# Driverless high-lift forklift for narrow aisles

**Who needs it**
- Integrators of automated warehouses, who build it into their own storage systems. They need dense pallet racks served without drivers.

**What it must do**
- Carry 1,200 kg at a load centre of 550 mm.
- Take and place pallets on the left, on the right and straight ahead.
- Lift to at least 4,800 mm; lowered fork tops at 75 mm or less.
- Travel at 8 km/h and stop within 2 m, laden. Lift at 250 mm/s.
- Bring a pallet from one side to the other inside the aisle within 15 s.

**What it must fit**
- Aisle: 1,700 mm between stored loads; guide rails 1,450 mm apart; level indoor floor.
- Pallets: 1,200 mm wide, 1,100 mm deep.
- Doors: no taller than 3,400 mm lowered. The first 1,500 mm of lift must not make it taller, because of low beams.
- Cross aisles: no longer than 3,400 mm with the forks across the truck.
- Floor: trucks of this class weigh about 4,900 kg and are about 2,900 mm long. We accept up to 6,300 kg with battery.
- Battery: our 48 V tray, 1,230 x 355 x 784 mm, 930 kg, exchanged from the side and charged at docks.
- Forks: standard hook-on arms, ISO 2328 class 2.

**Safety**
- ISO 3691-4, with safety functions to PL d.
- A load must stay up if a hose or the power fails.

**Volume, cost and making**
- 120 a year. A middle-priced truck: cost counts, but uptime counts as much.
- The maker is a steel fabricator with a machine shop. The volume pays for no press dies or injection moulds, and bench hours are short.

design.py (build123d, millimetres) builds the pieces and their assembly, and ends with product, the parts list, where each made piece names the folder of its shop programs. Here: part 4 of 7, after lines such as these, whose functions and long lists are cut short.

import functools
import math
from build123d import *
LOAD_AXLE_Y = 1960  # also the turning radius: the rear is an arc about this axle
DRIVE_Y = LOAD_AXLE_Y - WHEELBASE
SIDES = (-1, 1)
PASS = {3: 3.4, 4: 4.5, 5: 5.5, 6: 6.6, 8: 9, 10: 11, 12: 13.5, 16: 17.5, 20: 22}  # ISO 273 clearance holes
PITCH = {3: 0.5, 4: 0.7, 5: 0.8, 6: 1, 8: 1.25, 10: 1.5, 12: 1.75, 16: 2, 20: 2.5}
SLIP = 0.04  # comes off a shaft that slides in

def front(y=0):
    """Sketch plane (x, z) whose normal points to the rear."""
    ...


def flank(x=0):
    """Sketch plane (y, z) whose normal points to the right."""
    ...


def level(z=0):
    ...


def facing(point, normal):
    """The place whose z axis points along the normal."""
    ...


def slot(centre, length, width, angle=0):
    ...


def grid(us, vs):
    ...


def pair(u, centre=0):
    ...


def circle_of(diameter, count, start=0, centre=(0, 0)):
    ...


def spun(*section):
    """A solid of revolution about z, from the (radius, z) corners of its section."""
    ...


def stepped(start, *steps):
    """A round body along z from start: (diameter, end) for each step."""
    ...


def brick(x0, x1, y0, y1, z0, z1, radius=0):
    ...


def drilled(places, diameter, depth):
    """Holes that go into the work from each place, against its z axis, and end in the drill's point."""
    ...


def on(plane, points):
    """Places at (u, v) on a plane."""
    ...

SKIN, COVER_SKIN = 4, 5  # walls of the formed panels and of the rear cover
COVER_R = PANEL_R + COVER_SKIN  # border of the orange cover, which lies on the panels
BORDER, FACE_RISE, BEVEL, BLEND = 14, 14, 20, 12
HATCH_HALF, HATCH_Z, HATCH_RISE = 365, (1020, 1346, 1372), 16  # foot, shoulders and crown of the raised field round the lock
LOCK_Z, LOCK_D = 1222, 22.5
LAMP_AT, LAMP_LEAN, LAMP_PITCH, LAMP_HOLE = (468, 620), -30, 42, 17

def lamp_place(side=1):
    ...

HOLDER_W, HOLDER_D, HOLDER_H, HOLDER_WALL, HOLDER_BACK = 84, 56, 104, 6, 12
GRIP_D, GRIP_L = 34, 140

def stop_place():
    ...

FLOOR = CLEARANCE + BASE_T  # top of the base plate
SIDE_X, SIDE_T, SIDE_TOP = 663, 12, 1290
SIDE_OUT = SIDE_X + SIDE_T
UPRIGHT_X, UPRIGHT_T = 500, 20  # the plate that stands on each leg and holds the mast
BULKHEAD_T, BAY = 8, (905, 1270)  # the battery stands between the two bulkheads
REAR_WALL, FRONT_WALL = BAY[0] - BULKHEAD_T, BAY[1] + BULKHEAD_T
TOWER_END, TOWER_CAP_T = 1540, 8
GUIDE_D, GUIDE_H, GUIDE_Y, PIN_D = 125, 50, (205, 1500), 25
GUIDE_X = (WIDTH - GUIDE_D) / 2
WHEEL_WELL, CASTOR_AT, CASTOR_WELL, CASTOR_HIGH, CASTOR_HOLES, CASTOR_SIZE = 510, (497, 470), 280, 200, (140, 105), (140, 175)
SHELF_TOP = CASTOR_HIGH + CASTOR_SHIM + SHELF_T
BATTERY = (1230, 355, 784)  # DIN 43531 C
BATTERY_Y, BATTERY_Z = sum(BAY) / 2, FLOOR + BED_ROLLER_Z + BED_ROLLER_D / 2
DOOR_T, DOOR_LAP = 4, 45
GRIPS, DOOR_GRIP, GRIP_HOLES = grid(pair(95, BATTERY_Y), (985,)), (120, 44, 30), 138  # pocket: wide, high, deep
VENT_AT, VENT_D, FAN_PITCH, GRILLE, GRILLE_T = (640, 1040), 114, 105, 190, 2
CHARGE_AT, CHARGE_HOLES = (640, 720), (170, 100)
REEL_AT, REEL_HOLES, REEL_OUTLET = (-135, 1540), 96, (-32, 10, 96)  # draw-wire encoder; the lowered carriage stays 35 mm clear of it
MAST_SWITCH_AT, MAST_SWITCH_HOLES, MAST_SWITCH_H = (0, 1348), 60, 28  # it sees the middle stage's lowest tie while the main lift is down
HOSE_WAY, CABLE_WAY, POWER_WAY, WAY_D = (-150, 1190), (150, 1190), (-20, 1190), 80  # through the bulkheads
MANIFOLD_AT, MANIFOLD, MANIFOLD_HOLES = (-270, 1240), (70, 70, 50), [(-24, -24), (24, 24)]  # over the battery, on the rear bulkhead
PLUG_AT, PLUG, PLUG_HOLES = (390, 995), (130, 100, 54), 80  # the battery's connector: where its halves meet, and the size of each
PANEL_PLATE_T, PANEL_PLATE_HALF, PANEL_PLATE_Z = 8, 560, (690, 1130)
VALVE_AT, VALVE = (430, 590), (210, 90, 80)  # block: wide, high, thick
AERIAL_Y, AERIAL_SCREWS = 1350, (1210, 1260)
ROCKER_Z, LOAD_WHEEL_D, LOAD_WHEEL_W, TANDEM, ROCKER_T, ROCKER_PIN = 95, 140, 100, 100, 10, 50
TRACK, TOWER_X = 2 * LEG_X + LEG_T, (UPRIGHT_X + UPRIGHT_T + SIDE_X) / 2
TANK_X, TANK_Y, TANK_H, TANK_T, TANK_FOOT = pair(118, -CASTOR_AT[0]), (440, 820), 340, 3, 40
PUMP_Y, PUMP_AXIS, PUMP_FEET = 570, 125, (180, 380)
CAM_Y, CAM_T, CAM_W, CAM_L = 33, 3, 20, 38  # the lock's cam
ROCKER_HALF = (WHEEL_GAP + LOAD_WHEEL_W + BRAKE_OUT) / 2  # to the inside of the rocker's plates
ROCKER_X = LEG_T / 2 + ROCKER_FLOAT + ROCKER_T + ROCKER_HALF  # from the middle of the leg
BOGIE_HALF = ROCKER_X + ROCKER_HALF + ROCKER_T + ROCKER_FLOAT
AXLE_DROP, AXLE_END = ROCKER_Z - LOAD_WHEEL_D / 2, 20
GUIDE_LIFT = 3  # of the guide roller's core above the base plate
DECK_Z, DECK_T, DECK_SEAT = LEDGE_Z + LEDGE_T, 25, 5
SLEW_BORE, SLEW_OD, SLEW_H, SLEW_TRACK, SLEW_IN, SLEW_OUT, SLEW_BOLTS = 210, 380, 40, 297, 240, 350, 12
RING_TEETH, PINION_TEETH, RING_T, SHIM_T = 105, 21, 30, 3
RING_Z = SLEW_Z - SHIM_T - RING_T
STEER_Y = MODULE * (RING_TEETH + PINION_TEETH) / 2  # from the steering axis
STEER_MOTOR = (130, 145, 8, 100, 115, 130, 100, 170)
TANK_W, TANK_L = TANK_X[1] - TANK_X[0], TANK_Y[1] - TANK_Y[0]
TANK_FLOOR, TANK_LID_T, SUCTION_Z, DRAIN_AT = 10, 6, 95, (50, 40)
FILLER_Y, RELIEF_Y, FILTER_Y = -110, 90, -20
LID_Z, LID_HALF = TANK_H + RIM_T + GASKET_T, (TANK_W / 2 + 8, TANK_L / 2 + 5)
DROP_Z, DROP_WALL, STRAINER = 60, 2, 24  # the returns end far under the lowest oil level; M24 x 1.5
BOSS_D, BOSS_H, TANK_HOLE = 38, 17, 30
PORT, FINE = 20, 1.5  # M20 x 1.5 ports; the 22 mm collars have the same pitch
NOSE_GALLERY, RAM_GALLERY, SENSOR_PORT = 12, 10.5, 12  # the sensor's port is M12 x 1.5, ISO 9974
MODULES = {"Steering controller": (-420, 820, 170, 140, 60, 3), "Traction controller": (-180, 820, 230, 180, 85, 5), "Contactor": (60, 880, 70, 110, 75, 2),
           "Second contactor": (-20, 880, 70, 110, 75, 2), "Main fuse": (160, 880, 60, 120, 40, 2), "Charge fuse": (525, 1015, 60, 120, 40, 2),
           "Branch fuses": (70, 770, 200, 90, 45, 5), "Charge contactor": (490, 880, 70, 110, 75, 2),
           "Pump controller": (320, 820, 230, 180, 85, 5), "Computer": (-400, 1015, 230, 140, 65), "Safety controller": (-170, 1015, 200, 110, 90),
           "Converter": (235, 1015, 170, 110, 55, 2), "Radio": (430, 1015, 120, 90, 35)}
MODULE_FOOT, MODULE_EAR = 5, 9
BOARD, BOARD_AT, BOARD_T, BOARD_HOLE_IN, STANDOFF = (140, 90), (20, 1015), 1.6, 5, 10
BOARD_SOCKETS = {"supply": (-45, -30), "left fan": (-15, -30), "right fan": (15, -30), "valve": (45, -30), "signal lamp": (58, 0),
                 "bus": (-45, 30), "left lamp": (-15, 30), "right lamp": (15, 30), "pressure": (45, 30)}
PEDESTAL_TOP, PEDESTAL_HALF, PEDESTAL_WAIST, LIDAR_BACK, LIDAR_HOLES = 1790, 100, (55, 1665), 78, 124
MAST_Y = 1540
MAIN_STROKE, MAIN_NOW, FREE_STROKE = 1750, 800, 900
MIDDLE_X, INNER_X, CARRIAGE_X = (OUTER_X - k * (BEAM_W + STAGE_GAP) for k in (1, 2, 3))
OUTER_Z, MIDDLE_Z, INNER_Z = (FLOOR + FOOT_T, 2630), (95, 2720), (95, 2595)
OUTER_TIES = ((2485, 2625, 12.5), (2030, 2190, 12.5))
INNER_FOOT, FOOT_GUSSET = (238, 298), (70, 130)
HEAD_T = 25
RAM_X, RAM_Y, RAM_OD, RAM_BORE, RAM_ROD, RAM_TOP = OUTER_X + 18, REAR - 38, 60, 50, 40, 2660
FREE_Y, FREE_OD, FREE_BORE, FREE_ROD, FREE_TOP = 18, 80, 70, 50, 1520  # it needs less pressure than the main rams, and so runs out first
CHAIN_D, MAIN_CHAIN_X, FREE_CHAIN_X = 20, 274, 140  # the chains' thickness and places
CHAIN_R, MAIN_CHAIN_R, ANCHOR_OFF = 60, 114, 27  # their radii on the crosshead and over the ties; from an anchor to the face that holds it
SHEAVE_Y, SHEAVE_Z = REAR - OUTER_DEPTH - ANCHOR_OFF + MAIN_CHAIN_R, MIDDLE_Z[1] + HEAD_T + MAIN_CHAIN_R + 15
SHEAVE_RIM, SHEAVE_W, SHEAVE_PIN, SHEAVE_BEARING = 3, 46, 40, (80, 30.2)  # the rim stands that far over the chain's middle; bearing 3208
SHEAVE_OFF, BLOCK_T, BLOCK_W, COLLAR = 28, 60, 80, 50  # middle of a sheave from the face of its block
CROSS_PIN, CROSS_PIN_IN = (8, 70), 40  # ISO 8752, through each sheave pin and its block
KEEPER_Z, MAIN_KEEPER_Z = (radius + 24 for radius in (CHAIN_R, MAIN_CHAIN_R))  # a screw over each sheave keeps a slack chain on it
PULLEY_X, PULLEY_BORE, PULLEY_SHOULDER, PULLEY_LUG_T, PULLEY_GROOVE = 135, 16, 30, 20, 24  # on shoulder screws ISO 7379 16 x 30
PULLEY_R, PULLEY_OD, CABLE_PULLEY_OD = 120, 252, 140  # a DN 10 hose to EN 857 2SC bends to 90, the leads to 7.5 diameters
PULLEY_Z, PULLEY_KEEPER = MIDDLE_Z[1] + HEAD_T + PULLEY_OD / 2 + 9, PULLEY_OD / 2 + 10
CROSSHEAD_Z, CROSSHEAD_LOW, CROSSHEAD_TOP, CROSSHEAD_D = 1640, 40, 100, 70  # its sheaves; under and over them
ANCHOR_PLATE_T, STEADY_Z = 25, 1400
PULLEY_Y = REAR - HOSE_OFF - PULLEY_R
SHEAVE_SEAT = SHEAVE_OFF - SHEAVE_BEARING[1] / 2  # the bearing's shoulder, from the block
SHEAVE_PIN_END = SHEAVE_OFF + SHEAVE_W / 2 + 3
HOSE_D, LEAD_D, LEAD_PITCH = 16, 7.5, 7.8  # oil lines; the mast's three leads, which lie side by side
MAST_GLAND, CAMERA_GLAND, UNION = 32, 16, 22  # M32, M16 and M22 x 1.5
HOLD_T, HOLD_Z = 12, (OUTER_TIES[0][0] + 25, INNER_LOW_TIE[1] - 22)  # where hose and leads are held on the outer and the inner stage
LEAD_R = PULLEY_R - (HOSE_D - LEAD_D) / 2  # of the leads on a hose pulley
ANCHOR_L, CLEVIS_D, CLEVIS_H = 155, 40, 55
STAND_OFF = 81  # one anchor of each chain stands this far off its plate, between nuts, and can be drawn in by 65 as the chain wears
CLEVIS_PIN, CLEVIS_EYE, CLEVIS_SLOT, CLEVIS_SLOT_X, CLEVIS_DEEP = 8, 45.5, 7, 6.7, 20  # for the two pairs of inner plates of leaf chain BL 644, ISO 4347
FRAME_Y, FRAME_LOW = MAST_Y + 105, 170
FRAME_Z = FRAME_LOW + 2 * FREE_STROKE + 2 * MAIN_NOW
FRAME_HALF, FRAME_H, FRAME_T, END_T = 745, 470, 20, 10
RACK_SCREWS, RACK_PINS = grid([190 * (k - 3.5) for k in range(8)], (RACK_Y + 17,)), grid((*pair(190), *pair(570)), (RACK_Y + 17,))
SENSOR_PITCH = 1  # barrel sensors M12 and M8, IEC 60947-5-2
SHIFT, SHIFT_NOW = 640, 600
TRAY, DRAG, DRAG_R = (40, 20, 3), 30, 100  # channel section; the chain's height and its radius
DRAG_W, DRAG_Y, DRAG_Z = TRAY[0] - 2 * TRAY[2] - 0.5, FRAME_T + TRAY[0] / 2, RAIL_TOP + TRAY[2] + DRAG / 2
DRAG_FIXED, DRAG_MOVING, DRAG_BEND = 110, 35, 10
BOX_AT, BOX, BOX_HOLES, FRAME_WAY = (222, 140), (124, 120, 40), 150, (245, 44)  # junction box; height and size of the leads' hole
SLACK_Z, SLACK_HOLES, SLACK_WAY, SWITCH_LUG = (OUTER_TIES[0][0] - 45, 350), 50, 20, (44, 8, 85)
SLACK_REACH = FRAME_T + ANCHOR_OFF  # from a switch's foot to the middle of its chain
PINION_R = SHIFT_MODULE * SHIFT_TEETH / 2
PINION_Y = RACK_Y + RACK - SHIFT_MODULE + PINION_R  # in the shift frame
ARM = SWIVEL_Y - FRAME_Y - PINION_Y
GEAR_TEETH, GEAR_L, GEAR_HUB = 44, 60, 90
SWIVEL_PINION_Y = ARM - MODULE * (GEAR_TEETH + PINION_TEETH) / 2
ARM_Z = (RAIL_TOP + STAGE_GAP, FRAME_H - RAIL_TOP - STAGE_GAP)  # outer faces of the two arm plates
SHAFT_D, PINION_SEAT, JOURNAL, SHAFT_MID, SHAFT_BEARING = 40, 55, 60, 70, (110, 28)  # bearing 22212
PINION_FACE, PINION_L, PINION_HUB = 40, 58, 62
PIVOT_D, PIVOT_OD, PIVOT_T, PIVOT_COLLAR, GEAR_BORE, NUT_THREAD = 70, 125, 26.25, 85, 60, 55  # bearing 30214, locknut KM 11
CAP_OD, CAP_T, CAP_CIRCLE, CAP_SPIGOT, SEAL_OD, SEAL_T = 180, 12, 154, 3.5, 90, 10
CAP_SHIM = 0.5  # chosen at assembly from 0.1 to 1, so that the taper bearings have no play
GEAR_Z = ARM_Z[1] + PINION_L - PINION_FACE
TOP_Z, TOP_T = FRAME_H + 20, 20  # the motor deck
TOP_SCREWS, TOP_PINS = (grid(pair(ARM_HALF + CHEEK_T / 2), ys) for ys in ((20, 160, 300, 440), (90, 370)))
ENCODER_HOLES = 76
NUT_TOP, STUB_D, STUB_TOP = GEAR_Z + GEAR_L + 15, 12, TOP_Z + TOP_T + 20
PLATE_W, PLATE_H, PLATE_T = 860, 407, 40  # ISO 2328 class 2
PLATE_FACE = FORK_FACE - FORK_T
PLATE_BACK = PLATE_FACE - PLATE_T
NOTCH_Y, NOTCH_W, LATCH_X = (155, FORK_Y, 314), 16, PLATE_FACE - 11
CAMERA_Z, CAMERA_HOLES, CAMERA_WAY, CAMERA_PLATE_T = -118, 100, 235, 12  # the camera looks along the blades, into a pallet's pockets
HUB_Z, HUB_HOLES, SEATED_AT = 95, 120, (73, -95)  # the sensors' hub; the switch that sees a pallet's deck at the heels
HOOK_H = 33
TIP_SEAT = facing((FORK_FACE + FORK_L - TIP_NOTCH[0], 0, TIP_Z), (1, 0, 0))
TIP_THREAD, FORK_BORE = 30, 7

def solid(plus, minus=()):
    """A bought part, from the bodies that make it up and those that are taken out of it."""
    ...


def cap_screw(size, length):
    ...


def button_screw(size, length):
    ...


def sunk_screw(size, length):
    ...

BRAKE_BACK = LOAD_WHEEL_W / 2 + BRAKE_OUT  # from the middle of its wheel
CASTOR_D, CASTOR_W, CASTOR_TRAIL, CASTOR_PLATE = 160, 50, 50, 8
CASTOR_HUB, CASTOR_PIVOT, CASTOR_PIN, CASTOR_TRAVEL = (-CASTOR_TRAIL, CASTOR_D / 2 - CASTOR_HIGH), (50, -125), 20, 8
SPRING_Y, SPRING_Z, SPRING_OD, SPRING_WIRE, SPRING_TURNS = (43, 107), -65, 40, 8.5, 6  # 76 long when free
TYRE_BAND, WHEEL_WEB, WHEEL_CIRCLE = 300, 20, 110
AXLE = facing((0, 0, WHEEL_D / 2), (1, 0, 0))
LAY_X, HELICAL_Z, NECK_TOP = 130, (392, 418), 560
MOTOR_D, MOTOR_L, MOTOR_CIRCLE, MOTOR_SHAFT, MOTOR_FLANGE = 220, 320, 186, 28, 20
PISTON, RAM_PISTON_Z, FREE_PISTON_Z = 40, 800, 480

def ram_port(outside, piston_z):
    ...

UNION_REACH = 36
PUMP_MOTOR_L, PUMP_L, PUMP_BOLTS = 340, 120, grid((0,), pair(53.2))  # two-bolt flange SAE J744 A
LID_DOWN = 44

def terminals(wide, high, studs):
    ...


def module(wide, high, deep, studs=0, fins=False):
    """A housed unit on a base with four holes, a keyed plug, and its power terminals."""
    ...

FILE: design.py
def lock_plug():
    return solid([stepped(-CAM_Y - 0.1, (12, 0.1), (14, 8)), brick(-4, 4, -4, 4, -CAM_Y - CAM_T, -CAM_Y)],
                 [brick(-1, 1, -4, 4, 0, 8), stepped(-CAM_Y - CAM_T, (6, 12 - CAM_Y - CAM_T))])


def lock_cam():
    """It points down."""
    return solid(brick(*pair(CAM_W / 2), -CAM_L, 10, -CAM_Y - CAM_T - 0.1, -CAM_Y - 0.1, 5), [brick(*pair(4.03), *pair(4.03), -CAM_Y - 10, 0)])


LAMP_BASE = 3


def lamp_unit():
    return solid([Solid.extrude(level(-SKIN - 0.3 - LAMP_BASE) * slot((0, 0), LAMP_PITCH + 14, 22), (0, 0, LAMP_BASE)),
                  spun((0, -26), (10, -26), (10, -SKIN - 1), (8, -SKIN - 1), (8, 6, 4), (0, 6))],
                 drilled(on(level(-SKIN), grid(pair(LAMP_PITCH / 2), (0,))), PASS[4], 5))


def pendant_head():
    return solid(brick(*pair(HOLDER_W / 2 - HOLDER_WALL - 0.5), HOLDER_WALL - HOLDER_D + 0.5, -HOLDER_BACK - 0.5, HOLDER_WALL, HOLDER_H - 8, 8))


def pendant_grip():
    r = GRIP_D / 2
    return solid(spun((0, HOLDER_WALL), (r, HOLDER_WALL), (r, -10), (r + 0.5, -60), (r - 3, -GRIP_L, 10),
                      (0, -GRIP_L)).moved(Pos(0, -(HOLDER_D + HOLDER_BACK - HOLDER_WALL) / 2)))


def eared(holes, ear, size, *bodies):
    """A sensor on a base with two screw holes along x."""
    return solid([Solid.extrude(slot((0, 0), holes + 16, 22), (0, 0, ear)), *bodies], drilled(on(level(ear), grid(pair(holes / 2), (0,))), PASS[size], ear + 1))


EAR = 6
ENCODER_H = 42


def encoder_case():
    return solid(eared(ENCODER_HOLES, EAR, 5, spun((0, 0), (29, 0), (29, ENCODER_H, 3), (0, ENCODER_H)), stepped(0, (14, ENCODER_H + 12))),
                 [stepped(0, (18.1, 4), (24, 10), (18.1, 26))])


def encoder_sleeve():
    return solid(stepped(0.5, (18, 4.1), (23.8, 9.9), (18, 25)), [stepped(0, (STUB_D - SLIP, 23))])


# ---------------------------------------------------------------- where everything stands
PLACES, COPIES, SCREWS = {}, {}, {}
CAP, BUTTON, SUNK = ("ISO4762", cap_screw), ("ISO7380", button_screw), ("ISO10642", sunk_screw)


def many(name, piece, *places):
    """Copies of a piece; their places are kept for the joins and the order of assembly."""
    PLACES[name] = [place for given in places for place in (given if isinstance(given, list) else [given])] or [Location()]
    COPIES[name] = [place * piece for place in PLACES[name]]
    return COPIES[name]


def screws(name, kind, size, length, *places):
    SCREWS[name] = {"bought": f"{kind[0]} M{size}x{length}", "finish": "zinc steel" if kind is CAP else "blackened steel"}
    return many(name, kind[1](size, length), *places)


def inside(frame, places):
    return [frame * place for place in places]


def left_and_right(x, y=0, z=0, thick=0):
    """For a plate that is drawn from x = 0 to its thickness."""
    return [Pos(-x - thick, y, z), Pos(x, y, z)]


def flipped(x, y, z, thick):
    """For a flat piece that is turned over for the left side."""
    return [Pos(-x, y, z + thick) * Rot(0, 180, 0), Pos(x, y, z)]


def outward(x, points):
    return [facing((side * x, y, z), (side, 0, 0)) for side in SIDES for y, z in points]


def turned(x):
    return [Pos(-x, 0, 0) * Rot(0, 0, 180), Pos(x, 0, 0)]


def top_and_bottom(y, z):
    """In the shift frame or the head: the upper copy is the lower one turned over."""
    return [Pos(0, y, z), Pos(0, y, FRAME_H - z) * Rot(0, 180, 0)]


OVER = Rot(180, 0, 0)
OUTER, MIDDLE, INNER = (Pos(0, MAST_Y, k * MAIN_NOW) for k in range(3))
CROSSHEAD = INNER * Pos(0, FREE_Y, CROSSHEAD_Z + FREE_STROKE)
FRAME = Pos(0, FRAME_Y, FRAME_Z)
HEAD = FRAME * Pos(SHIFT_NOW, PINION_Y, 0)
FORKS = HEAD * Pos(0, ARM, 0)
DRIVE = Pos(0, DRIVE_Y, 0)
DECK_TOP, MOTOR_DECK = DECK_Z + DECK_T, TOP_Z + TOP_T
STEERING = DRIVE * Pos(0, STEER_Y, 0) * Rot(0, 0, -90 - 90 / PINION_TEETH)  # the pinions are turned into mesh
SHIFTING = HEAD * Rot(0, 0, -90 - math.degrees(SHIFT_NOW / PINION_R))
SWIVELLING = HEAD * Pos(0, SWIVEL_PINION_Y, 0) * Rot(0, 0, 90 + 180 / PINION_TEETH)
STEER_SEAT, SHIFT_SEAT, SWIVEL_SEAT = DRIVE * Pos(0, STEER_Y, DECK_TOP), HEAD * Pos(0, 0, MOTOR_DECK), HEAD * Pos(0, SWIVEL_PINION_Y, MOTOR_DECK)
MOTOR = DRIVE * Pos(0, 0, NECK_TOP)
WHEEL = DRIVE * AXLE
ROCKER_PINS = [facing((x, LOAD_AXLE_Y, ROCKER_Z), (1, 0, 0)) for x in pair(TRACK / 2)]
ROCKERS = [Pos(x, LOAD_AXLE_Y, ROCKER_Z) for leg in pair(TRACK / 2) for x in pair(ROCKER_X, leg)]
WHEEL_AXLES = [rocker * Plane((0, y, -AXLE_DROP), x_dir=(0, 1, 0), z_dir=(-side, 0, 0)).location for side, rocker in zip(2 * SIDES, ROCKERS) for y in pair(TANDEM)]
LOAD_WHEELS = [axle * Pos(0, 0, ROCKER_HALF - BRAKE_BACK) for axle in WHEEL_AXLES]
GUIDES = on(level(FLOOR), grid(pair(GUIDE_X), GUIDE_Y))
CASTORS = [Pos(side * CASTOR_AT[0], CASTOR_AT[1], CASTOR_HIGH) for side in SIDES]
CASTOR_SEATS = [castor * Pos(x, y, -CASTOR_PLATE) * OVER for castor in CASTORS for x, y in grid(pair(CASTOR_HOLES[1] / 2), pair(CASTOR_HOLES[0] / 2))]
CASTOR_AXLE, CASTOR_HINGE = (facing((0, *point), (1, 0, 0)) for point in (CASTOR_HUB, CASTOR_PIVOT))
CASTOR_SPRINGS = [castor * facing((0, SPRING_Y[0], SPRING_Z), (0, 1, 0)) for castor in CASTORS]
TANK = Pos(-CASTOR_AT[0], sum(TANK_Y) / 2, SHELF_TOP)
SUCTION = TANK * facing((TANK_W / 2, TANK_L / 2 - 70, SUCTION_Z), (1, 0, 0))
BOSSES = [TANK * Pos(0, y, LID_Z + TANK_LID_T) for y in (FILLER_Y, RELIEF_Y, FILTER_Y)] + [TANK * facing((TANK_W / 2, *DRAIN_AT), (1, 0, 0))]
FILLER, RELIEF_RETURN, FILTER, DRAIN = (boss * Pos(0, 0, BOSS_H) for boss in BOSSES)
LIFT_LINE, BATTERY_PLUG = (Plane((x, BAY[0], z), x_dir=(1, 0, 0), z_dir=(0, 1, 0)).location for x, z in (MANIFOLD_AT, PLUG_AT))
PUMP_MOTOR = Plane((CASTOR_AT[0], PUMP_Y, SHELF_TOP + PUMP_AXIS), x_dir=(-1, 0, 0), z_dir=(0, 1, 0)).location
PUMP = PUMP_MOTOR * Pos(0, 0, PUMP_MOTOR_L / 2)
VALVES = front(REAR_WALL).location * Pos(*VALVE_AT)
PLATE = front(REAR_WALL - PANEL_PLATE_T)
SHEAVES = ([MIDDLE * Plane((s * (MAIN_CHAIN_X + SHEAVE_OFF), SHEAVE_Y, SHEAVE_Z), x_dir=(0, 1, 0), z_dir=(-s, 0, 0)).location for s in SIDES]
           + [CROSSHEAD * Plane((s * (FREE_CHAIN_X - SHEAVE_OFF), 0, 0), x_dir=(0, 1, 0), z_dir=(s, 0, 0)).location for s in SIDES])
CROSS_PINS = [sheave * facing((-CROSS_PIN[1] / 2, 0, -CROSS_PIN_IN), (-1, 0, 0)) for sheave in SHEAVES]
PULLEYS = [MIDDLE * facing((s * (PULLEY_X + PULLEY_SHOULDER / 2), PULLEY_Y, PULLEY_Z), (-s, 0, 0)) for s in SIDES] + [SHEAVES[3] * Pos(0, 0, SHEAVE_PIN_END)]
KEEPERS = [Pos(0, 0, MAIN_KEEPER_Z) * sheave for sheave in SHEAVES[:2]] + [Pos(0, 0, PULLEY_KEEPER) * pulley for pulley in PULLEYS[:2]]
UNIONS, LEAD_GLANDS = ([stage * Pos(s * PULLEY_X, PULLEY_Y + way * radius, z + HOLD_T) for stage, way, z in zip((OUTER, INNER), SIDES, HOLD_Z)]
                       for s, radius in zip(SIDES, (PULLEY_R, LEAD_R)))
LEADS = (-LEAD_PITCH, 0, LEAD_PITCH)
ROLLER_STOPS = inside(INNER * Pos(0, 0, INNER_Z[1]), turned(INNER_X)) + inside(MIDDLE * Pos(0, 0, MIDDLE_Z[1] + HEAD_T), turned(MIDDLE_X))
SLACK_Y = SHEAVE_Y - MAIN_CHAIN_R + SLACK_REACH
SLACK_SWITCHES = [frame * Plane((s * x, y, z), x_dir=(0, 0, 1), z_dir=(0, 1, 0)).location
                  for frame, x, y, z in ((OUTER, MAIN_CHAIN_X, SLACK_Y, SLACK_Z[0]), (FRAME, FREE_CHAIN_X, FRAME_T, SLACK_Z[1])) for s in SIDES]
BEND = FRAME * Pos(DRAG_BEND, DRAG_Y, DRAG_Z + DRAG_R)
DRAG_ENDS = [FRAME * Pos(DRAG_FIXED, DRAG_Y, DRAG_Z), HEAD * Pos(DRAG_MOVING, DRAG_Y - PINION_Y, DRAG_Z + 2 * DRAG_R) * OVER]
FRAME_BOX = FRAME * front(FRAME_T).location * Pos(*BOX_AT) * OVER
DOOR_GRIPS = [Plane((s * (SIDE_OUT + DOOR_T), y, z), x_dir=(0, 1, 0), z_dir=(s, 0, 0)).location for s in SIDES for y, z in GRIPS]
CARRIAGE_LUG_Z = 45
# chain anchors: on the outer stage, the inner stage's foot, the ram steady and the carriage; each seat with its plate's thickness and the anchor's stand-off
ANCHOR_SEATS = [(frame * Pos(s * x, y, z + thick), thick, off) for frame, x, y, z, thick, off in (
    (OUTER, MAIN_CHAIN_X, SHEAVE_Y - MAIN_CHAIN_R, OUTER_TIES[1][0] + 65, ANCHOR_PLATE_T, STAND_OFF),
    (INNER, MAIN_CHAIN_X, SHEAVE_Y + MAIN_CHAIN_R, INNER_FOOT[0], INNER_FOOT[1] - INNER_FOOT[0], 0),
    (INNER, FREE_CHAIN_X, FREE_Y - CHAIN_R, STEADY_Z, ANCHOR_PLATE_T, STAND_OFF),
    (FRAME, FREE_CHAIN_X, -ANCHOR_OFF, CARRIAGE_LUG_Z, ANCHOR_PLATE_T, 0)) for s in SIDES]
ANCHORS = [place * Pos(0, 0, off) for place, _, off in ANCHOR_SEATS]
ANCHOR_PINS = [place * facing((CLEVIS_D / 2, 0, CLEVIS_EYE), (-1, 0, 0)) for place in ANCHORS]
RAMS = [Pos(s * RAM_X, RAM_Y, 0) for s in SIDES]
FREE_RAM = INNER * Pos(0, FREE_Y, 0)
RAM_ENDS = [MIDDLE * ram * Pos(0, 0, MIDDLE_Z[1] + HEAD_T) for ram in RAMS] + [FREE_RAM * Pos(0, 0, INNER_FOOT[0]) * OVER]
RAM_PORTS = [OUTER * ram * ram_port(RAM_OD, RAM_PISTON_Z) for ram in RAMS] + [FREE_RAM * ram_port(FREE_OD, FREE_PISTON_Z)]
PIVOT_CAPS = [FORKS * Pos(0, 0, ARM_Z[0] - CAP_SHIM) * OVER, FORKS * Pos(0, 0, ARM_Z[1] + CAP_SHIM)]
PIVOT_BEARINGS = [cap * Pos(0, 0, -CAP_SPIGOT) * OVER for cap in PIVOT_CAPS]
SHAFT_BEARINGS = [HEAD * Pos(0, 0, ARM_Z[0] + SHAFT_BEARING[1] / 2) * OVER, HEAD * Pos(0, 0, ARM_Z[1] - SHAFT_BEARING[1] / 2)]
FANS = [facing((s * SIDE_X, *VENT_AT), (-s, 0, 0)) for s in SIDES]
SIDE_UNITS = [Plane((s * SIDE_OUT, *CHARGE_AT), x_dir=(0, 1, 0), z_dir=(s, 0, 0)).location for s in SIDES]
STOPS = [Pos(s * TOWER_X, (FRONT_WALL + TOWER_END) / 2 + 40, SIDE_TOP) for s in SIDES] + [stop_place()]
LOCK = front(LOAD_AXLE_Y - COVER_R - FACE_RISE - HATCH_RISE).location * Pos(0, LOCK_Z)
LAMPS = [lamp_place(s) for s in SIDES]
AERIAL = Pos(-UPRIGHT_X, AERIAL_Y, 0)
LIDAR = Pos(0, FRONT_WALL - LIDAR_BACK, PEDESTAL_TOP)
REEL, MAST_SWITCH = Pos(*REEL_AT, FLOOR), Pos(*MAST_SWITCH_AT, FLOOR)
WIRE_END = Pos(REEL_AT[0] + REEL_OUTLET[0], REEL_AT[1] + REEL_OUTLET[1], FRAME_Z + CARRIAGE_LUG_Z)
CAMERA, HUB = FORKS * flank(PLATE_BACK + CAMERA_PLATE_T).location * Pos(0, CAMERA_Z), FORKS * flank(PLATE_FACE).location * Pos(0, HUB_Z)
ENCODER = FORKS * Pos(0, 0, MOTOR_DECK)
PINNED = [FRAME * sill * Pos(x, y) * OVER for sill in top_and_bottom(0, 0) for x, y in RACK_PINS] + inside(HEAD, on(level(MOTOR_DECK), TOP_PINS))
CLIP_25 = [guide * Pos(0, 0, GUIDE_LIFT + GUIDE_H + 2.1) for guide in GUIDES]
CLIP_50 = [Pos(x, 0) * place for x in pair(TRACK / 2) for place in outward(BOGIE_HALF, [(LOAD_AXLE_Y, ROCKER_Z)])]
CLIP_40 = [s * Pos(0, 0, SHEAVE_SEAT + SHEAVE_BEARING[1]) for s in SHEAVES] + [SWIVELLING * Pos(0, 0, GEAR_Z) * OVER]
PINIONS = [SHIFTING * Pos(0, 0, ARM_Z[0] - PINION_L), SHIFTING * Pos(0, 0, ARM_Z[1] + PINION_L) * OVER]


def lifted(places, z):
    return [place * Pos(0, 0, z) for place in places]


def ears(place, holes):
    return [place * Pos(u, 0, EAR) for u in pair(holes / 2)]


def from_behind(places, depth=SKIN):
    return [place * Pos(0, 0, -depth) * OVER for place in places]


def unit(name, *twins, fins=False):
    return many(name, module(*MODULES[name][2:], fins=fins), on(PLATE, [MODULES[one][:2] for one in (name, *twins)]))


# ---------------------------------------------------------------- parts list
S235, S355, C45, ALLOY = "mild steel S235", "structural steel S355", "steel C45", "alloy steel 42CrMo4"  # the last as bar that is sold quenched and tempered
BLACK, GREY, ORANGE, BRIGHT, DARK = "#17181a paint", "#2b2d30 paint", "#e8890c", "steel", "blackened steel"
PANEL = "#26282b plastic"


def made(material, finish, *names, **more):
    return {name: {"folder": name.lower().replace(" ", "_"), "material": material, "finish": finish, **more} for name in names}


def bought(what, finish, material, threads=(), **parts):
    """One bought part, or the parts of one bought unit, each with its grams."""
    return {name.replace("_", " "): {"bought": what, "finish": finish, "material": material, **({"grams": grams} if grams else {}),
                                     **({"threads": list(threads)} if threads and not k else {})}
            for k, (name, grams) in enumerate(parts.items())}


def thread(size, depth, places=(Location(),), male=False, pitch=None):
    """Threads that go in from each place, against its z axis."""
    return [{"male": male, "d": size, "pitch": pitch or PITCH[size], "from": tuple(p.position), "to": tuple((p * Pos(0, 0, -depth)).position)} for p in places]


def stud(size, depth, pitch=None):
    return thread(size, depth, male=True, pitch=pitch)


def under(z):
    return [Pos(0, 0, z) * OVER]


MADE = {
    **made(S355, BLACK, "Base plate", "Side frame", "Leg plate", "Mast pad", "Rear bulkhead", "Front bulkhead", "Rear post", "Bay wall", "Ledge", "Shelf", "Drive deck",
           "Rocker plate", "Leg beam"),
    **made(S235, BLACK, "Leg cap", "Tower cap", "Lower rib", "Upper rib", "Bumper", "Bumper cap", "Bumper lip", "Bumper lug", "Ballast", "Bed rail", "Lower panel", "Lidar pedestal",
           "Aerial bracket", "Scanner block", "Battery roof", "Stop socket"),
    **made(S235, GREY, "Battery door", "Grille", "Shoulder", "Tank shell", "Tank side", "Tank end", "Tank lid", "Suction spigot", "Tank boss", "Tower floor", "Tower",
           "Tower lid", "Tank rim"),
    **made(S235, BRIGHT, "Drop pipe"),
    **made("cork", "#8a6a45 rubber", "Tank gasket"),
    **made(S355, BLACK, "Outer channel", "Mast foot", "Anchor lug", "Ram cap", "Middle channel", "Head plate", "Sheave block", "Pulley lug", "Inner channel",
           "Inner tie", "Inner top tie", "Inner low tie", "Tie post", "Inner foot", "Foot gusset", "Ram steady", "Crosshead"),
    **made(S355, BLACK, "Outer top tie", "Outer tie", "Outer thin tie", "Middle top tie", "Middle heavy tie", "Middle tie", "Middle thin tie", "Outer gusset",
           "Outer spine", "Middle spine", "Mast stiffener", "Roller stop"),
    **made("wear steel 450 HB", BLACK, "Wear strip", "Middle strip", "Rail strip", "Flange strip"),
    **made(S235, BLACK, "Guard hoop", "Backrest side", "Backrest grid", "Hose bracket", "Hose lug", "Chain tray", "Chain lug", "Camera bracket", "Switch lug",
           "Wire lug"),
    **made(S355, BLACK, "Frame plate", "Roller bracket", "Sill", "Rail", "End plate", "Trolley plate", "Nose plate", "Cheek", "Head web", "Trolley post", "Motor deck",
           "Fork plate", "Ear"),
    **made(S235, ORANGE + " paint", "Cowl", "Cowl top"),
    **made(S235, "zinc steel", "Ring shim", "Castor shim", "Battery stop"),
    **made("stainless steel 304", "stainless steel", "Cap shim"),
    **made(C45, DARK, "Guide pin", "Sheave pin", "Sheave", "Main sheave", "Pivot spacer", "Pivot cap"),
    **made(C45, BRIGHT, "Rack"),
    **made(ALLOY, DARK, "Wheel axle", "Rocker pin", "Ring gear", "Steering pinion", "Pinion", "Pinion shaft", "Swivel pinion", "Swivel gear"),
    **made(ALLOY, DARK, "Pivot shaft", threads=thread(NUT_THREAD, NUT_TOP - GEAR_Z - GEAR_L - 2.5, [Pos(0, 0, NUT_TOP)], True, 2)),
    **made(ALLOY, DARK, "Chain anchor", threads=thread(20, ANCHOR_L - 6, under(-ANCHOR_L), True)),
    **made("aluminium 6061-T6", "aluminium", "Valve block", "Manifold", "Controller plate"),
    **made("acetal (POM)", "black plastic", "Hose pulley", "Cable pulley"),
    **made("ABS", ORANGE + " plastic", "Rear cover", "Hood"),
    **made("ABS", PANEL, "Left panel", "Right panel"),
    **made("PA12", ORANGE + " paint", "Left trim", "Right trim"),
    **made("PA12", "#b9bcc0 plastic", "Pendant holder"),
    **made("resin", "#8fa3b0 plastic", "Left lens", "Right lens"),
    **made("FR4", "green", "Interface board"),
}
BOUGHT = {
    **bought("traction battery 48 V 620 Ah, sealed LiFePO4 cells with their management, in a ballasted tray DIN 43531 C", "#3a3d42 paint", "steel", Battery=930000),
    **bought("steel conveyor roller 50 x 320 with 15 mm journals", "zinc steel", "steel", Bed_roller=1500),
    **bought("rubber buffer 70 x 60, M10 female", "black rubber", "rubber", thread(10, 15, under(0)), Battery_buffer=290),
    **bought("rubber buffer 50 x 50, M10 female", "black rubber", "rubber", thread(10, 15, under(0)), Shift_buffer=130),
    **bought("rubber stop buffer 40 x 30, M8 stud", "black rubber", "rubber", stud(8, 12), Swivel_pad=65),
    **bought("recessed grip 120 x 44, screw-on", "black plastic", "PA6", Door_grip=55),
    **bought("forged fork arm ISO 2328 class 2B, 122 x 45 x 1100, tested to ISO 2330, bored for a tip sensor", BLACK, ALLOY,
             thread(20, HOOK_H, [Pos(LATCH_X, 0, PLATE_H + HOOK_H)]) + thread(8, TIP_THREAD, [TIP_SEAT], pitch=SENSOR_PITCH), Fork=0),
    **bought("polyurethane load wheel 140 x 100, 1,400 kg, on two taper roller bearings 30305, with spring-applied brake 70 Nm, 24 V 20 W", "#b5651d plastic", "steel",
             Load_wheel=5200, Load_wheel_core=500),
    **bought("polyurethane load wheel 140 x 100, 1,400 kg, on two taper roller bearings 30305, with spring-applied brake 70 Nm, 24 V 20 W", "zinc steel", "steel",
             Wheel_brake=1800),
    **bought("polyurethane guide roller 125 x 50 on two ball bearings 6305", "#55504a plastic", "steel", Guide_roller=2400, Guide_roller_core=330),
    **bought("sprung swivel castor 160 x 50, polyurethane, 700 kg, plate 175 x 140, 16 mm travel, compression spring 40 x 76 free, 219 N/mm", "zinc steel", "steel",
             Castor_plate=1200, Castor_fork=3700, Castor_arm=1500, Castor_spring=250, Castor_wheel=2300),
    **bought("anchor pin 7.94 x 44 for leaf chain BL 644, hardened, with head and groove", DARK, ALLOY, Anchor_pin=0),
    **bought("slotted spring pin ISO 8752 8 x 40, heavy duty, 42.76 kN", DARK, "spring steel", Spring_pin=9),
    **bought("slotted spring pin ISO 8752 8 x 70, heavy duty, 42.76 kN", DARK, "spring steel", Cross_pin=16),
    **bought("shaft circlip DIN 471 8 x 0.8, groove 7.6 x 0.9", DARK, "spring steel", Circlip_8=0),
    **bought("shaft circlip DIN 471 25 x 1.2, groove 23.9 x 1.3", DARK, "spring steel", Circlip_25=2),
    **bought("shaft circlip DIN 471 32 x 1.5, groove 30.3 x 1.6", DARK, "spring steel", Circlip_32=4),
    **bought("shaft circlip DIN 471 40 x 1.75, groove 37.5 x 1.85", DARK, "spring steel", Circlip_40=6),
    **bought("shaft circlip DIN 471 50 x 2, groove 47 x 2.15", DARK, "spring steel", Circlip_50=10),
    **bought("shaft circlip DIN 471 55 x 2, groove 52 x 2.15", DARK, "spring steel", Circlip_55=11),
    **bought("bore circlip DIN 472 80 x 2.5, groove 83.5 x 2.65", DARK, "spring steel", Bore_circlip=22),
    **bought("parallel key DIN6885 A 10 x 8 x 56", BRIGHT, C45, Steering_key=0),
    **bought("parallel key DIN6885 A 12 x 8 x 56, 42CrMo4", BRIGHT, ALLOY, Drive_key=0),
    **bought("parallel key DIN6885 A 16 x 10 x 45, 42CrMo4", BRIGHT, ALLOY, Pinion_key=0),
    **bought("parallel key DIN6885 A 18 x 11 x 56, 42CrMo4", BRIGHT, ALLOY, Gear_key=0),
    **bought("parallel key DIN6885 A 20 x 12 x 50", BRIGHT, C45, Ear_key=0),
    **bought("crossed roller slewing bearing 210 x 380 x 40, sealed", BRIGHT, "steel", thread(12, SLEW_H, on(level(SLEW_H), circle_of(SLEW_OUT, SLEW_BOLTS, 15))),
             Slewing_outer_ring=11900, Slewing_inner_ring=9400),
    **bought("helical-bevel wheel gearbox 20:1, 1500 Nm, oil bath", "#3c4046 paint", "cast iron",
             thread(12, 24, on(level(RING_Z), circle_of(SLEW_IN, SLEW_BOLTS))) + thread(10, 26, on(level(NECK_TOP), circle_of(MOTOR_CIRCLE, 4, 45))), Gearbox_case=58000,
             Gearbox_pinion=1700, Gearbox_layshaft=6000),
    **bought("helical-bevel wheel gearbox 20:1, 1500 Nm, oil bath", BRIGHT, "steel",
             thread(16, 46 - WHEEL_WEB, [p * OVER for p in on(level(WHEEL_WEB), circle_of(WHEEL_CIRCLE, 6))]), Gearbox_hub=12000),
    **bought("drive wheel 380 x 165, polyurethane on an iron centre", "#3c4046 paint", "cast iron", Wheel_centre=25000),
    **bought("drive wheel 380 x 165, polyurethane on an iron centre", "#b5651d plastic", "polyurethane", Drive_tyre=8200),
    **bought("AC traction motor 48 V 7 kW, 2230 rpm, with 24 V spring brake 25 Nm and two-channel safety encoder, PL d", "aluminium", "steel", Traction_motor=38000,
             Traction_rotor=18000, Traction_brake=6500),

    **bought("servo motor 48 V 0.8 kW with brake, multi-turn absolute safety encoder, PL d, and planetary reducer 40:1", BLACK, "steel", Steering_motor=7200,
             Steering_rotor=1500, Steering_output=3800),
    **bought("servo motor 48 V 1.2 kW with brake, absolute encoder and planetary reducer 120:1, hollow output", BLACK, "steel", Shift_motor=19000, Shift_rotor=3500,
             Shift_output=9000),
    **bought("servo motor 48 V 0.75 kW with brake, absolute encoder and planetary reducer 500:1", BLACK, "steel", Swivel_motor=14000, Swivel_rotor=1500,
             Swivel_output=10000),
    **bought("AC pump motor 48 V 12.5 kW with speed sensor, foot mounted, SAE A face", "aluminium", "steel", thread(10, 24, on(level(PUMP_MOTOR_L / 2), PUMP_BOLTS)),
             Pump_motor=58000),
    **bought("gear pump 16 cm3, 210 bar, SAE A", BLACK, "cast iron", Gear_pump=5600),
    **bought("filler breather M20 x 1.5 with dipstick", "black plastic", "PA6", stud(PORT, 14, FINE), Filler_breather=120),
    **bought("return filter 10 micron, 60 l/min, M20 x 1.5, with captive NBR seal", BLACK, "aluminium", stud(PORT, 14, FINE), Return_filter=1100),
    **bought("suction strainer 125 micron, 60 l/min, M24 x 1.5", "stainless steel", "steel", stud(STRAINER, 11, FINE), Suction_strainer=200),
    **bought("quick-drain screw plug M20 x 1.5, steel, which opens when its drain hose is coupled", "zinc steel", "steel", stud(PORT, 14, FINE), Drain_plug=70),
    **bought("flat sealing ring DIN 7603 20 x 24 x 1.5, copper, for M20", "copper", "copper", Drain_seal=0),
    **bought("check valve cartridge M20 x 1.5, 40 l/min, poppet, with captive NBR seals on nose and collar", "zinc steel", "steel", stud(PORT, 13, FINE), Check_valve=100),
    **bought("proportional lowering valve cartridge M20 x 1.5, 24 V 20 W, poppet shut without current, with captive NBR seals on nose and collar", BLACK, "steel",
             stud(PORT, 13, FINE), Lowering_valve=420),
    **bought("emergency lowering valve cartridge M20 x 1.5, needle with hand knob, with captive NBR seals on nose and collar", "red paint", "steel", stud(PORT, 13, FINE),
             Hand_valve=190),
    **bought("relief valve cartridge M20 x 1.5, 190 bar, with captive NBR seals on nose and collar", "zinc steel", "steel", stud(PORT, 13, FINE), Relief_valve=170),
    **bought("straight fitting M20 x 1.5, DN 10, ISO 8434-1, with captive NBR seal", "zinc steel", "steel", stud(PORT, 13, FINE), Hose_fitting=120),
    **bought("bulkhead union M22 x 1.5, DN 10, ISO 8434-1", "zinc steel", "steel", stud(UNION, UNION_REACH, FINE), Hose_union=150),
    **bought("bulkhead locknut M22 x 1.5, ISO 8434-1", "zinc steel", "steel", thread(UNION, 6, under(0), pitch=FINE), Union_nut=0),
    **bought("pressure sensor 250 bar, 24 V, 4-20 mA, M12 x 1.5, with captive NBR seal", "stainless steel", "steel", stud(SENSOR_PORT, 10, FINE), Pressure_sensor=90),
    **bought("hose-burst valve M16, with captive NBR seal", "zinc steel", "steel", stud(16, 13), Burst_valve=90),
    **bought("hydraulic lift cylinder 50/40 x 1750, single acting, 210 bar, cushioned", BLACK, "steel", thread(16, 16, [ram_port(RAM_OD, RAM_PISTON_Z)]),
             Main_ram_barrel=19500),
    **bought("hydraulic lift cylinder 50/40 x 1750, single acting, 210 bar, cushioned", "chrome", "steel", thread(12, HEAD_T + 7, [Pos(0, 0, MIDDLE_Z[1] + HEAD_T - 1)]),
             Main_ram_rod=19000),
    **bought("hydraulic lift cylinder 70/50 x 900, single acting, 210 bar, cushioned", BLACK, "steel",
             thread(16, 16, [ram_port(FREE_OD, FREE_PISTON_Z)]) + thread(12, 30, under(INNER_FOOT[0] + 1)), Free_ram_barrel=15500),
    **bought("hydraulic lift cylinder 70/50 x 900, single acting, 210 bar, cushioned", "chrome", "steel",
             thread(12, HEAD_T + 7, [Pos(0, 0, CROSSHEAD_Z - CROSSHEAD_LOW + HEAD_T - 1)]), Free_ram_rod=17500),
    **bought("combined mast roller 129.4 x 25 for a 130 channel, on a 50 mm stub, sealed, thrust roller 40 x 26 set by an eccentric, static 150 kN radial and 50 kN axial",
             BRIGHT, "steel", Mast_roller=2900),
    **bought("combined roller 107.7 x 30 for a 108.4 track, on a 60 mm stub, sealed, thrust roller 40 x 26 set by an eccentric, static 95 kN radial and 36 kN axial",
             BRIGHT, "steel", Trolley_roller=2800),
    **bought("double-row ball bearing 3208-2RS, 40 x 80 x 30.2", BRIGHT, "steel", Sheave_inner_ring=330, Sheave_outer_ring=290),
    **bought("spherical roller bearing 22212 sealed, 60 x 110 x 28", BRIGHT, "steel", Shaft_inner_ring=650, Shaft_outer_ring=500),
    **bought("taper roller bearing 30214, 70 x 125 x 26.25", BRIGHT, "steel", Pivot_cup=410, Pivot_cone=840),
    **bought("rotary shaft seal 70 x 90 x 10, type A, NBR", "black rubber", "rubber", Cap_seal=35),
    **bought("rotary shaft seal 85 x 125 x 10, type A, NBR", "black rubber", "rubber", Pivot_seal=80),
    **bought("locknut KM 11, M55 x 2, self-locking", BRIGHT, "steel", thread(NUT_THREAD, 11, under(0), pitch=2), Locknut=160),
    **bought("shoulder screw ISO 7379 16 x 30, M12", DARK, "steel", stud(12, 18), Pulley_screw=0),
    **bought("shoulder screw ISO 7379 16 x 40, M12", DARK, "steel", stud(12, 18), Keeper=0),
    **bought("shoulder screw ISO 7379 16 x 80, M12", DARK, "steel", stud(12, 18), Long_keeper=0),
    **bought("shoulder screw ISO 7379 8 x 10, M6", DARK, "steel", stud(6, 11), Door_stud=0),
    **bought("drag chain 27 x 27 inside, radius 100: the links in its bend", "black plastic", "PA6", Drag_chain=220),
    **bought("end link for drag chain 27 x 27 inside, with strain relief", "black plastic", "PA6", End_link=15),
    **bought("heavy washer DIN 7349 13 x 30 x 6", "zinc steel", "steel", Ram_washer=0),
    **bought("fork latch pin M20, sprung", "zinc steel", "steel", stud(20, HOOK_H - 8), Latch_pin=0),
    **bought("nylon cable gland M16 x 1.5 for a tapped hole, without locknut, cable 4.5 to 10 mm", "black plastic", "PA6", stud(CAMERA_GLAND, 8, FINE), Camera_gland=7),
    **bought("nylon cable gland M32 x 1.5 for a tapped hole, without locknut, insert for three 7.5 mm leads", "black plastic", "PA6", stud(MAST_GLAND, 10, FINE), Mast_gland=30),
    **bought("rubber grommet for an 80 mm hole, 80 x 72, 8 mm panel", "black rubber", "rubber", Grommet=25),
    **bought("rubber grommet for a 44 mm hole, 44 x 36, 20 mm panel", "black rubber", "rubber", Deck_grommet=18),
    **bought("hexagon standoff M3 x 10, male and female", "brass", "brass", stud(3, 6) + thread(3, STANDOFF - 3, [Pos(0, 0, STANDOFF)]), Standoff=0),
    **bought("steering servo controller 48 V 60 A, CAN, with brake output and two-channel safe torque off", BLACK, "aluminium", Steering_controller=1200),
    **bought("AC traction controller 48 V 450 A, CAN, with two-channel safe torque off", BLACK, "aluminium", Traction_controller=4100),
    **bought("AC pump controller 48 V 450 A, CAN, with two-channel safe torque off", BLACK, "aluminium", Pump_controller=4100),
    **bought("main contactor 48 V 600 A, coil 24 V, with mirror contact", "black plastic", "PA6", Contactor=1100),
    **bought("fuse 500 A 80 V in its holder", "black plastic", "PA6", Main_fuse=250),
    **bought("fuse 250 A 80 V in its holder", "black plastic", "PA6", Charge_fuse=250),
    **bought("fuse box 80 V: 63 A and 63 A on one feed, 16 A on another", "black plastic", "PA6", Branch_fuses=450),
    **bought("charge contactor 48 V 300 A, coil 24 V", "black plastic", "PA6", Charge_contactor=650),
    **bought("battery connector EN 1175, 640 A 80 V, with handle", "black plastic", "PA6", Battery_socket=850, Battery_plug=950),
    **bought("navigation computer 24 V 45 W, fanless", "aluminium", "aluminium", Computer=2100),
    **bought("safety controller 24 V 10 W, PL d, with three encoder inputs and two-channel relay outputs of 10 A", "yellow plastic", "PC", Safety_controller=900),
    **bought("DC converter 48 V to 24 V 30 A, fused outputs of 20 A, 5 A and 5 A", "aluminium", "aluminium", Converter=1100),
    **bought("WLAN client 24 V 6 W", "grey plastic", "aluminium", Radio=350),
    **bought("servo drive 48 V 80 A peak, CAN, with brake output and two-channel safe torque off", BLACK, "aluminium", Servo_drive=1300),
    **bought("axial fan 120 x 120 x 38, 24 V 7 W, 185 m3/h", "black plastic", "PBT", Fan_frame=190, Fan_rotor=90),
    **bought("touch screen 5 inch with on-off key, 24 V 5 W, IP65", "black plastic", "PC", Service_screen=480),
    **bought("charging contact plate 2 poles 48 V 250 A", "copper", "PA6", Charging_plate=1300),
    **bought("safety laser scanner 24 V 4 W, 275 degrees", "#1b1c1e plastic", "aluminium", Safety_scanner=450),
    **bought("safety draw-wire encoder 6 m, absolute, two channels, with wire-break detection, PL d, 24 V", "aluminium", "aluminium", Height_encoder=800),
    **bought("inductive safety switch 40 x 40, range 15 mm, two outputs, PL d, 24 V", "yellow plastic", "PBT", Mast_switch=120),
    **bought("navigation lidar 360 degrees, 24 V 10 W", "#1b1c1e plastic", "aluminium", Navigation_lidar=830),
    **bought("3D pallet camera 24 V 10 W", "#1b1c1e plastic", "aluminium", Pallet_camera=520),
    **bought("absolute encoder 58 mm, 12 mm hollow shaft with clamp, on a flexible stator coupling, CAN, 24 V", "aluminium", "aluminium", Swivel_encoder=270, Encoder_sleeve=40),
    **bought("optical limit switch M12 x 1, 24 V, range set from 10 to 80 mm, lead at the side", "nickel", "brass", stud(12, END_T + 10, SENSOR_PITCH), Limit_switch=35),
    **bought("laser distance sensor M8 x 1 for a fork tip, 24 V, range 1.5 m", "nickel", "brass", stud(8, TIP_THREAD - 2, SENSOR_PITCH), Tip_sensor=20),
    **bought("slack-chain safety switch with sprung plunger, 8 mm stroke, 24 V, EN 60947-5-1", "black plastic", "PBT", Slack_switch=90),
    **bought("sensor hub 24 V, 4 ports, CAN, IP67", "black plastic", "PBT", Sensor_hub=220),
    **bought("junction box with 63 A terminals and 4 safe inputs, 24 V, CAN, IP65", "black plastic", "PC", Frame_box=600),
    **bought("WLAN rod aerial, M12 foot", "black plastic", "PC", stud(12, 14), Aerial=90),
    **bought("LED signal lamp 24 V 1 W, M12", "#1b1c1e plastic", "PC", stud(12, 14), Signal_lamp=25),
    **bought("LED indicator lamp 24 V 3 W, flange mounted", "white plastic", "PC", Lamp=18),
    **bought("emergency stop button 22 mm, 2 NC, 24 V", "red plastic", "PA6", stud(22, 16, FINE), Stop_button=45),
    **bought("collar nut M22 x 1.5", "black plastic", "PA6", thread(22, 6, under(0), pitch=FINE), Stop_button_nut=0, Lock_nut=0),
    **bought("quarter-turn cam lock 22 mm, with detent", BLACK, "zinc", stud(22, 24, FINE), Lock=120),
    **bought("quarter-turn cam lock 22 mm, with detent", "chrome", "zinc", thread(6, 12, under(-CAM_Y - CAM_T)), Lock_plug=25),
    **bought("cordless hand pendant for manual driving", "#1b1c1e plastic", "PC", Pendant=210),
    **bought("cordless hand pendant for manual driving", "#d9600f plastic", "PC", Pendant_grip=130),
    **bought("cam 38 mm for a quarter-turn lock, 8 mm square", "zinc steel", "steel", Lock_cam=0),
    "Lock nut": bought("collar nut M22 x 1.5, steel", "zinc steel", "steel", thread(22, 6, under(0), pitch=FINE), Lock_nut=0)["Lock nut"],
    "Anchor nut": {"bought": "ISO4032 M20"}, "Anchor locknut": {"bought": "ISO4035 M20"}, "Aerial locknut": {"bought": "ISO4035 M12"},
    "Bed washer": {"bought": "ISO7089 M16"}, "Castor washer": {"bought": "ISO7089 M10"}, "Clinch nut": {"bought": "CLINCH M6"},
    "Lamp screw": {"bought": "TAPPING 4.2x16"}, "Trim screw": {"bought": "TAPPING 4.2x13"},
}
CIRCLIPS = ("Circlip 8", "Circlip 25", "Circlip 32", "Circlip 40", "Circlip 50", "Circlip 55", "Bore circlip")
BOUGHT.update({name: {**BOUGHT[name], "flexible": True} for name in (*CIRCLIPS, "Grommet", "Deck grommet")})


# ---------------------------------------------------------------- chains, hoses and wiring but for the mast's
X, Y, Z = (1, 0, 0), (0, 1, 0), (0, 0, 1)
LEFT, BACK, BELOW = (-1, 0, 0), (0, -1, 0), (0, 0, -1)
BEND_RATIO = 3.15  # of fixed leads and pipes, in diameters
RED, ORANGE_LEAD, VIOLET, YELLOW = "red rubber", "orange rubber", "violet rubber", "yellow rubber"


def at(place, x=0, y=0, z=0):
    return (place * Pos(x, y, z)).position


def laid(body, radius, *corners, place=Location()):
    """The points of a run of straight legs and round bends on one body."""
    corners = [at(place, *corner) for corner in corners]
    ways = [(b - a).normalized() for a, b in zip(corners, corners[1:])]
    points = [(corners[0], ways[0])]
    for corner, into, out in zip(corners[1:], ways, ways[1:]):
        back = radius * math.tan(math.radians(into.get_angle(out)) / 2)
        points += [(corner - into * back, into), (corner + out * back, out)]
    points.append((corners[-1], ways[-1]))
    return [[body, [round(v, 1) for v in point], [round(v, 3) for v in way]] for k, (point, way) in enumerate(points) if not k or (point - points[k - 1][0]).length > 1]


def over(body, sheave, radius=CHAIN_R, aside=0):
    """Up the rear of a sheave, over it, and down its front."""
    x, y, z = sheave.position + Vector(aside, 0, 0)
    return [[body, [x, y - radius, z], Z], [body, [x, y, z + radius], Y], [body, [x, y + radius, z], BELOW]]


def cable(diameter, *runs, finish="black rubber"):
    return {"d": diameter, "finish": finish, "through": [point for run in runs for point in run]}


def wire(diameter, *corners, body="frame", place=Location(), finish="black rubber"):
    return cable(diameter, laid(body, BEND_RATIO * diameter, *corners, place=place), finish=finish)


def chain(start, sheave, end, bodies, radius):
    ends = [[[body, tuple(at(ANCHORS[k], z=CLEVIS_H)), way]] for k, body, way in ((start, bodies[0], Z), (end, bodies[2], BELOW))]
    return cable(CHAIN_D, ends[0], over(bodies[1], SHEAVES[sheave] * Pos(0, 0, SHEAVE_OFF), radius), ends[1], finish=DARK)


def terminal(name, k):
    x, z, wide, high, deep, studs = MODULES[name]
    u, v = terminals(wide, high, studs)[k]
    return Vector(x + u, PLATE.origin.Y - deep, z + v)


def socket(name, u=0):
    x, z, _, high, deep, *_ = MODULES[name]
    return Vector(x + u, PLATE.origin.Y - deep, z + 16 + 2 * MODULE_EAR - high / 2)


def board_socket(name):
    u, v = BOARD_SOCKETS[name]
    return Vector(BOARD_AT[0] + u, PLATE.origin.Y - STANDOFF - BOARD_T - 9, BOARD_AT[1] + v)


def out_to(point, y):
    """From a terminal on the controller plate straight out to a lane."""
    return [point, Vector(point.X, y, point.Z)]


def link(diameter, one, other, y, finish="black rubber"):
    return wire(diameter, *out_to(one, y), *out_to(other, y)[::-1], finish=finish)


def through(way, u, v, y0, y1):
    return [(way[0] + u, y0, way[1] + v), (way[0] + u, y1, way[1] + v)]


def from_front(start, way, u, v, end, y, diameter=6):
    """From the mast's side of the front bulkhead over the battery to the controller plate."""
    return wire(diameter, *start, *through(way, u, v, Vector(start[-1]).Y, y), *out_to(end, y)[::-1])


LANE = REAR_WALL - 200  # before the controllers


def studs_of(name):
    return [terminal(name, k) for k in range(MODULES[name][5])]


def power_wiring():
    main, heavy, branch = 20, 16, 12  # 120, 70 and 50 mm2
    traction, pump, steering, fuse, first, second, charge_fuse, charger, converter = map(studs_of, (
        "Traction controller", "Pump controller", "Steering controller", "Main fuse", "Contactor", "Second contactor", "Charge fuse", "Charge contactor", "Converter"))
    switched, to_steering, _, to_converter, unswitched = studs_of("Branch fuses")
    poles, charge = BATTERY_Z + BATTERY[2] - LID_DOWN, [(SIDE_OUT, CHARGE_AT[0] + u, CHARGE_AT[1]) for u in pair(15)]
    runs = []
    for s, end, colour in zip(SIDES, (fuse[0], traction[3]), (RED, "black rubber")):
        inner, outer = (at(BATTERY_PLUG, x, 20 * s, PLUG[2] / 2) for x in pair(PLUG[0]))
        cell = Vector(outer.X + 70, BATTERY_Y + 15 - 35 * s, poles)
        runs.append(wire(main, cell, (cell.X, cell.Y, outer.Z), (cell.X, outer.Y, outer.Z), outer, finish=colour))
        runs.append(wire(main, inner, inner - Vector(70, 0, 0), (120, 1060, inner.Z), *through(POWER_WAY, -12 * s, 0, 1060, LANE), *out_to(end, LANE)[::-1], finish=colour))
    runs += [link(main, fuse[1], first[0], LANE + 40, RED), link(main, first[1], second[0], LANE - 5, RED), link(main, second[1], traction[4], LANE + 20, RED),
             link(main, second[1], pump[0], LANE - 55, RED), link(main, traction[3], pump[1], LANE - 30)]
    runs += [link(branch, second[1], switched, LANE + 55, RED), link(branch, fuse[1], unswitched, LANE + 70, RED), link(heavy, fuse[1], charge_fuse[0], LANE + 10, RED),
             link(heavy, charge_fuse[1], charger[0], LANE + 50, RED)]
    runs += [link(6, to_steering, steering[2], LANE + 70, RED), link(6, traction[3], steering[1], LANE + 50), link(6, to_converter, converter[0], LANE + 90, RED),
             link(6, pump[1], converter[1], LANE + 70)]
    runs += [wire(heavy, start, (end.X, start[1], start[2]), (end.X, start[1], end.Z), end, finish=colour)
             for start, end, colour in zip(charge, (charger[1], pump[1]), (RED, "black rubber"))]
    for k, v in enumerate((-32, 0, 32)):
        top, rise = at(MOTOR, -135, v, MOTOR_L + 4), 1130 - 20 * k
        runs.append(cable(heavy, laid("steering", 0, top, top + Vector(0, 0, 40)),
                          laid("frame", BEND_RATIO * heavy, (traction[k].X, 560, rise), (traction[k].X, LANE - 50, rise), *out_to(traction[k], LANE - 50)[::-1]),
                          finish=ORANGE_LEAD))
        top = at(PUMP_MOTOR, v, 152, -60)
        runs.append(wire(heavy, top, (top.X, top.Y, pump[2 + k].Z - 60), *out_to(pump[2 + k], LANE)[::-1], finish=ORANGE_LEAD))
    for v, end, size, colour in ((18, steering[0], 9, ORANGE_LEAD), (-18, socket("Steering controller"), 6, "green rubber"), (-18, socket("Safety controller", -20), 5, YELLOW)):
        top = at(STEER_SEAT, 0, v, STEER_MOTOR[5] + STEER_MOTOR[7] + 16)
        runs.append(wire(size, top, top + Vector(0, 0, 80), (end.X, top.Y, top.Z + 80), (end.X, LANE - 40, end.Z), end, finish=colour))
    for v, end, colour in ((-4, socket("Traction controller", 15), "green rubber"), (4, socket("Safety controller", -10), YELLOW)):
        plug = at(MOTOR, 52, v, MOTOR_L + 79)
        runs.append(cable(7, laid("steering", 28, plug, plug + Vector(40, 0, 0), plug + Vector(40, 0, 70)),
                          laid("frame", 28, (v - 90, 560, 1150), (v - 90, LANE - 60, 1150), *out_to(end, LANE - 60)[::-1]), finish=colour))
    tail, end = at(PUMP_MOTOR, z=-PUMP_MOTOR_L / 2), socket("Pump controller", 15)
    runs.append(wire(5, tail, tail - Vector(0, 40, 0), *out_to(end, tail.Y - 40)[::-1], finish="green rubber"))
    return runs
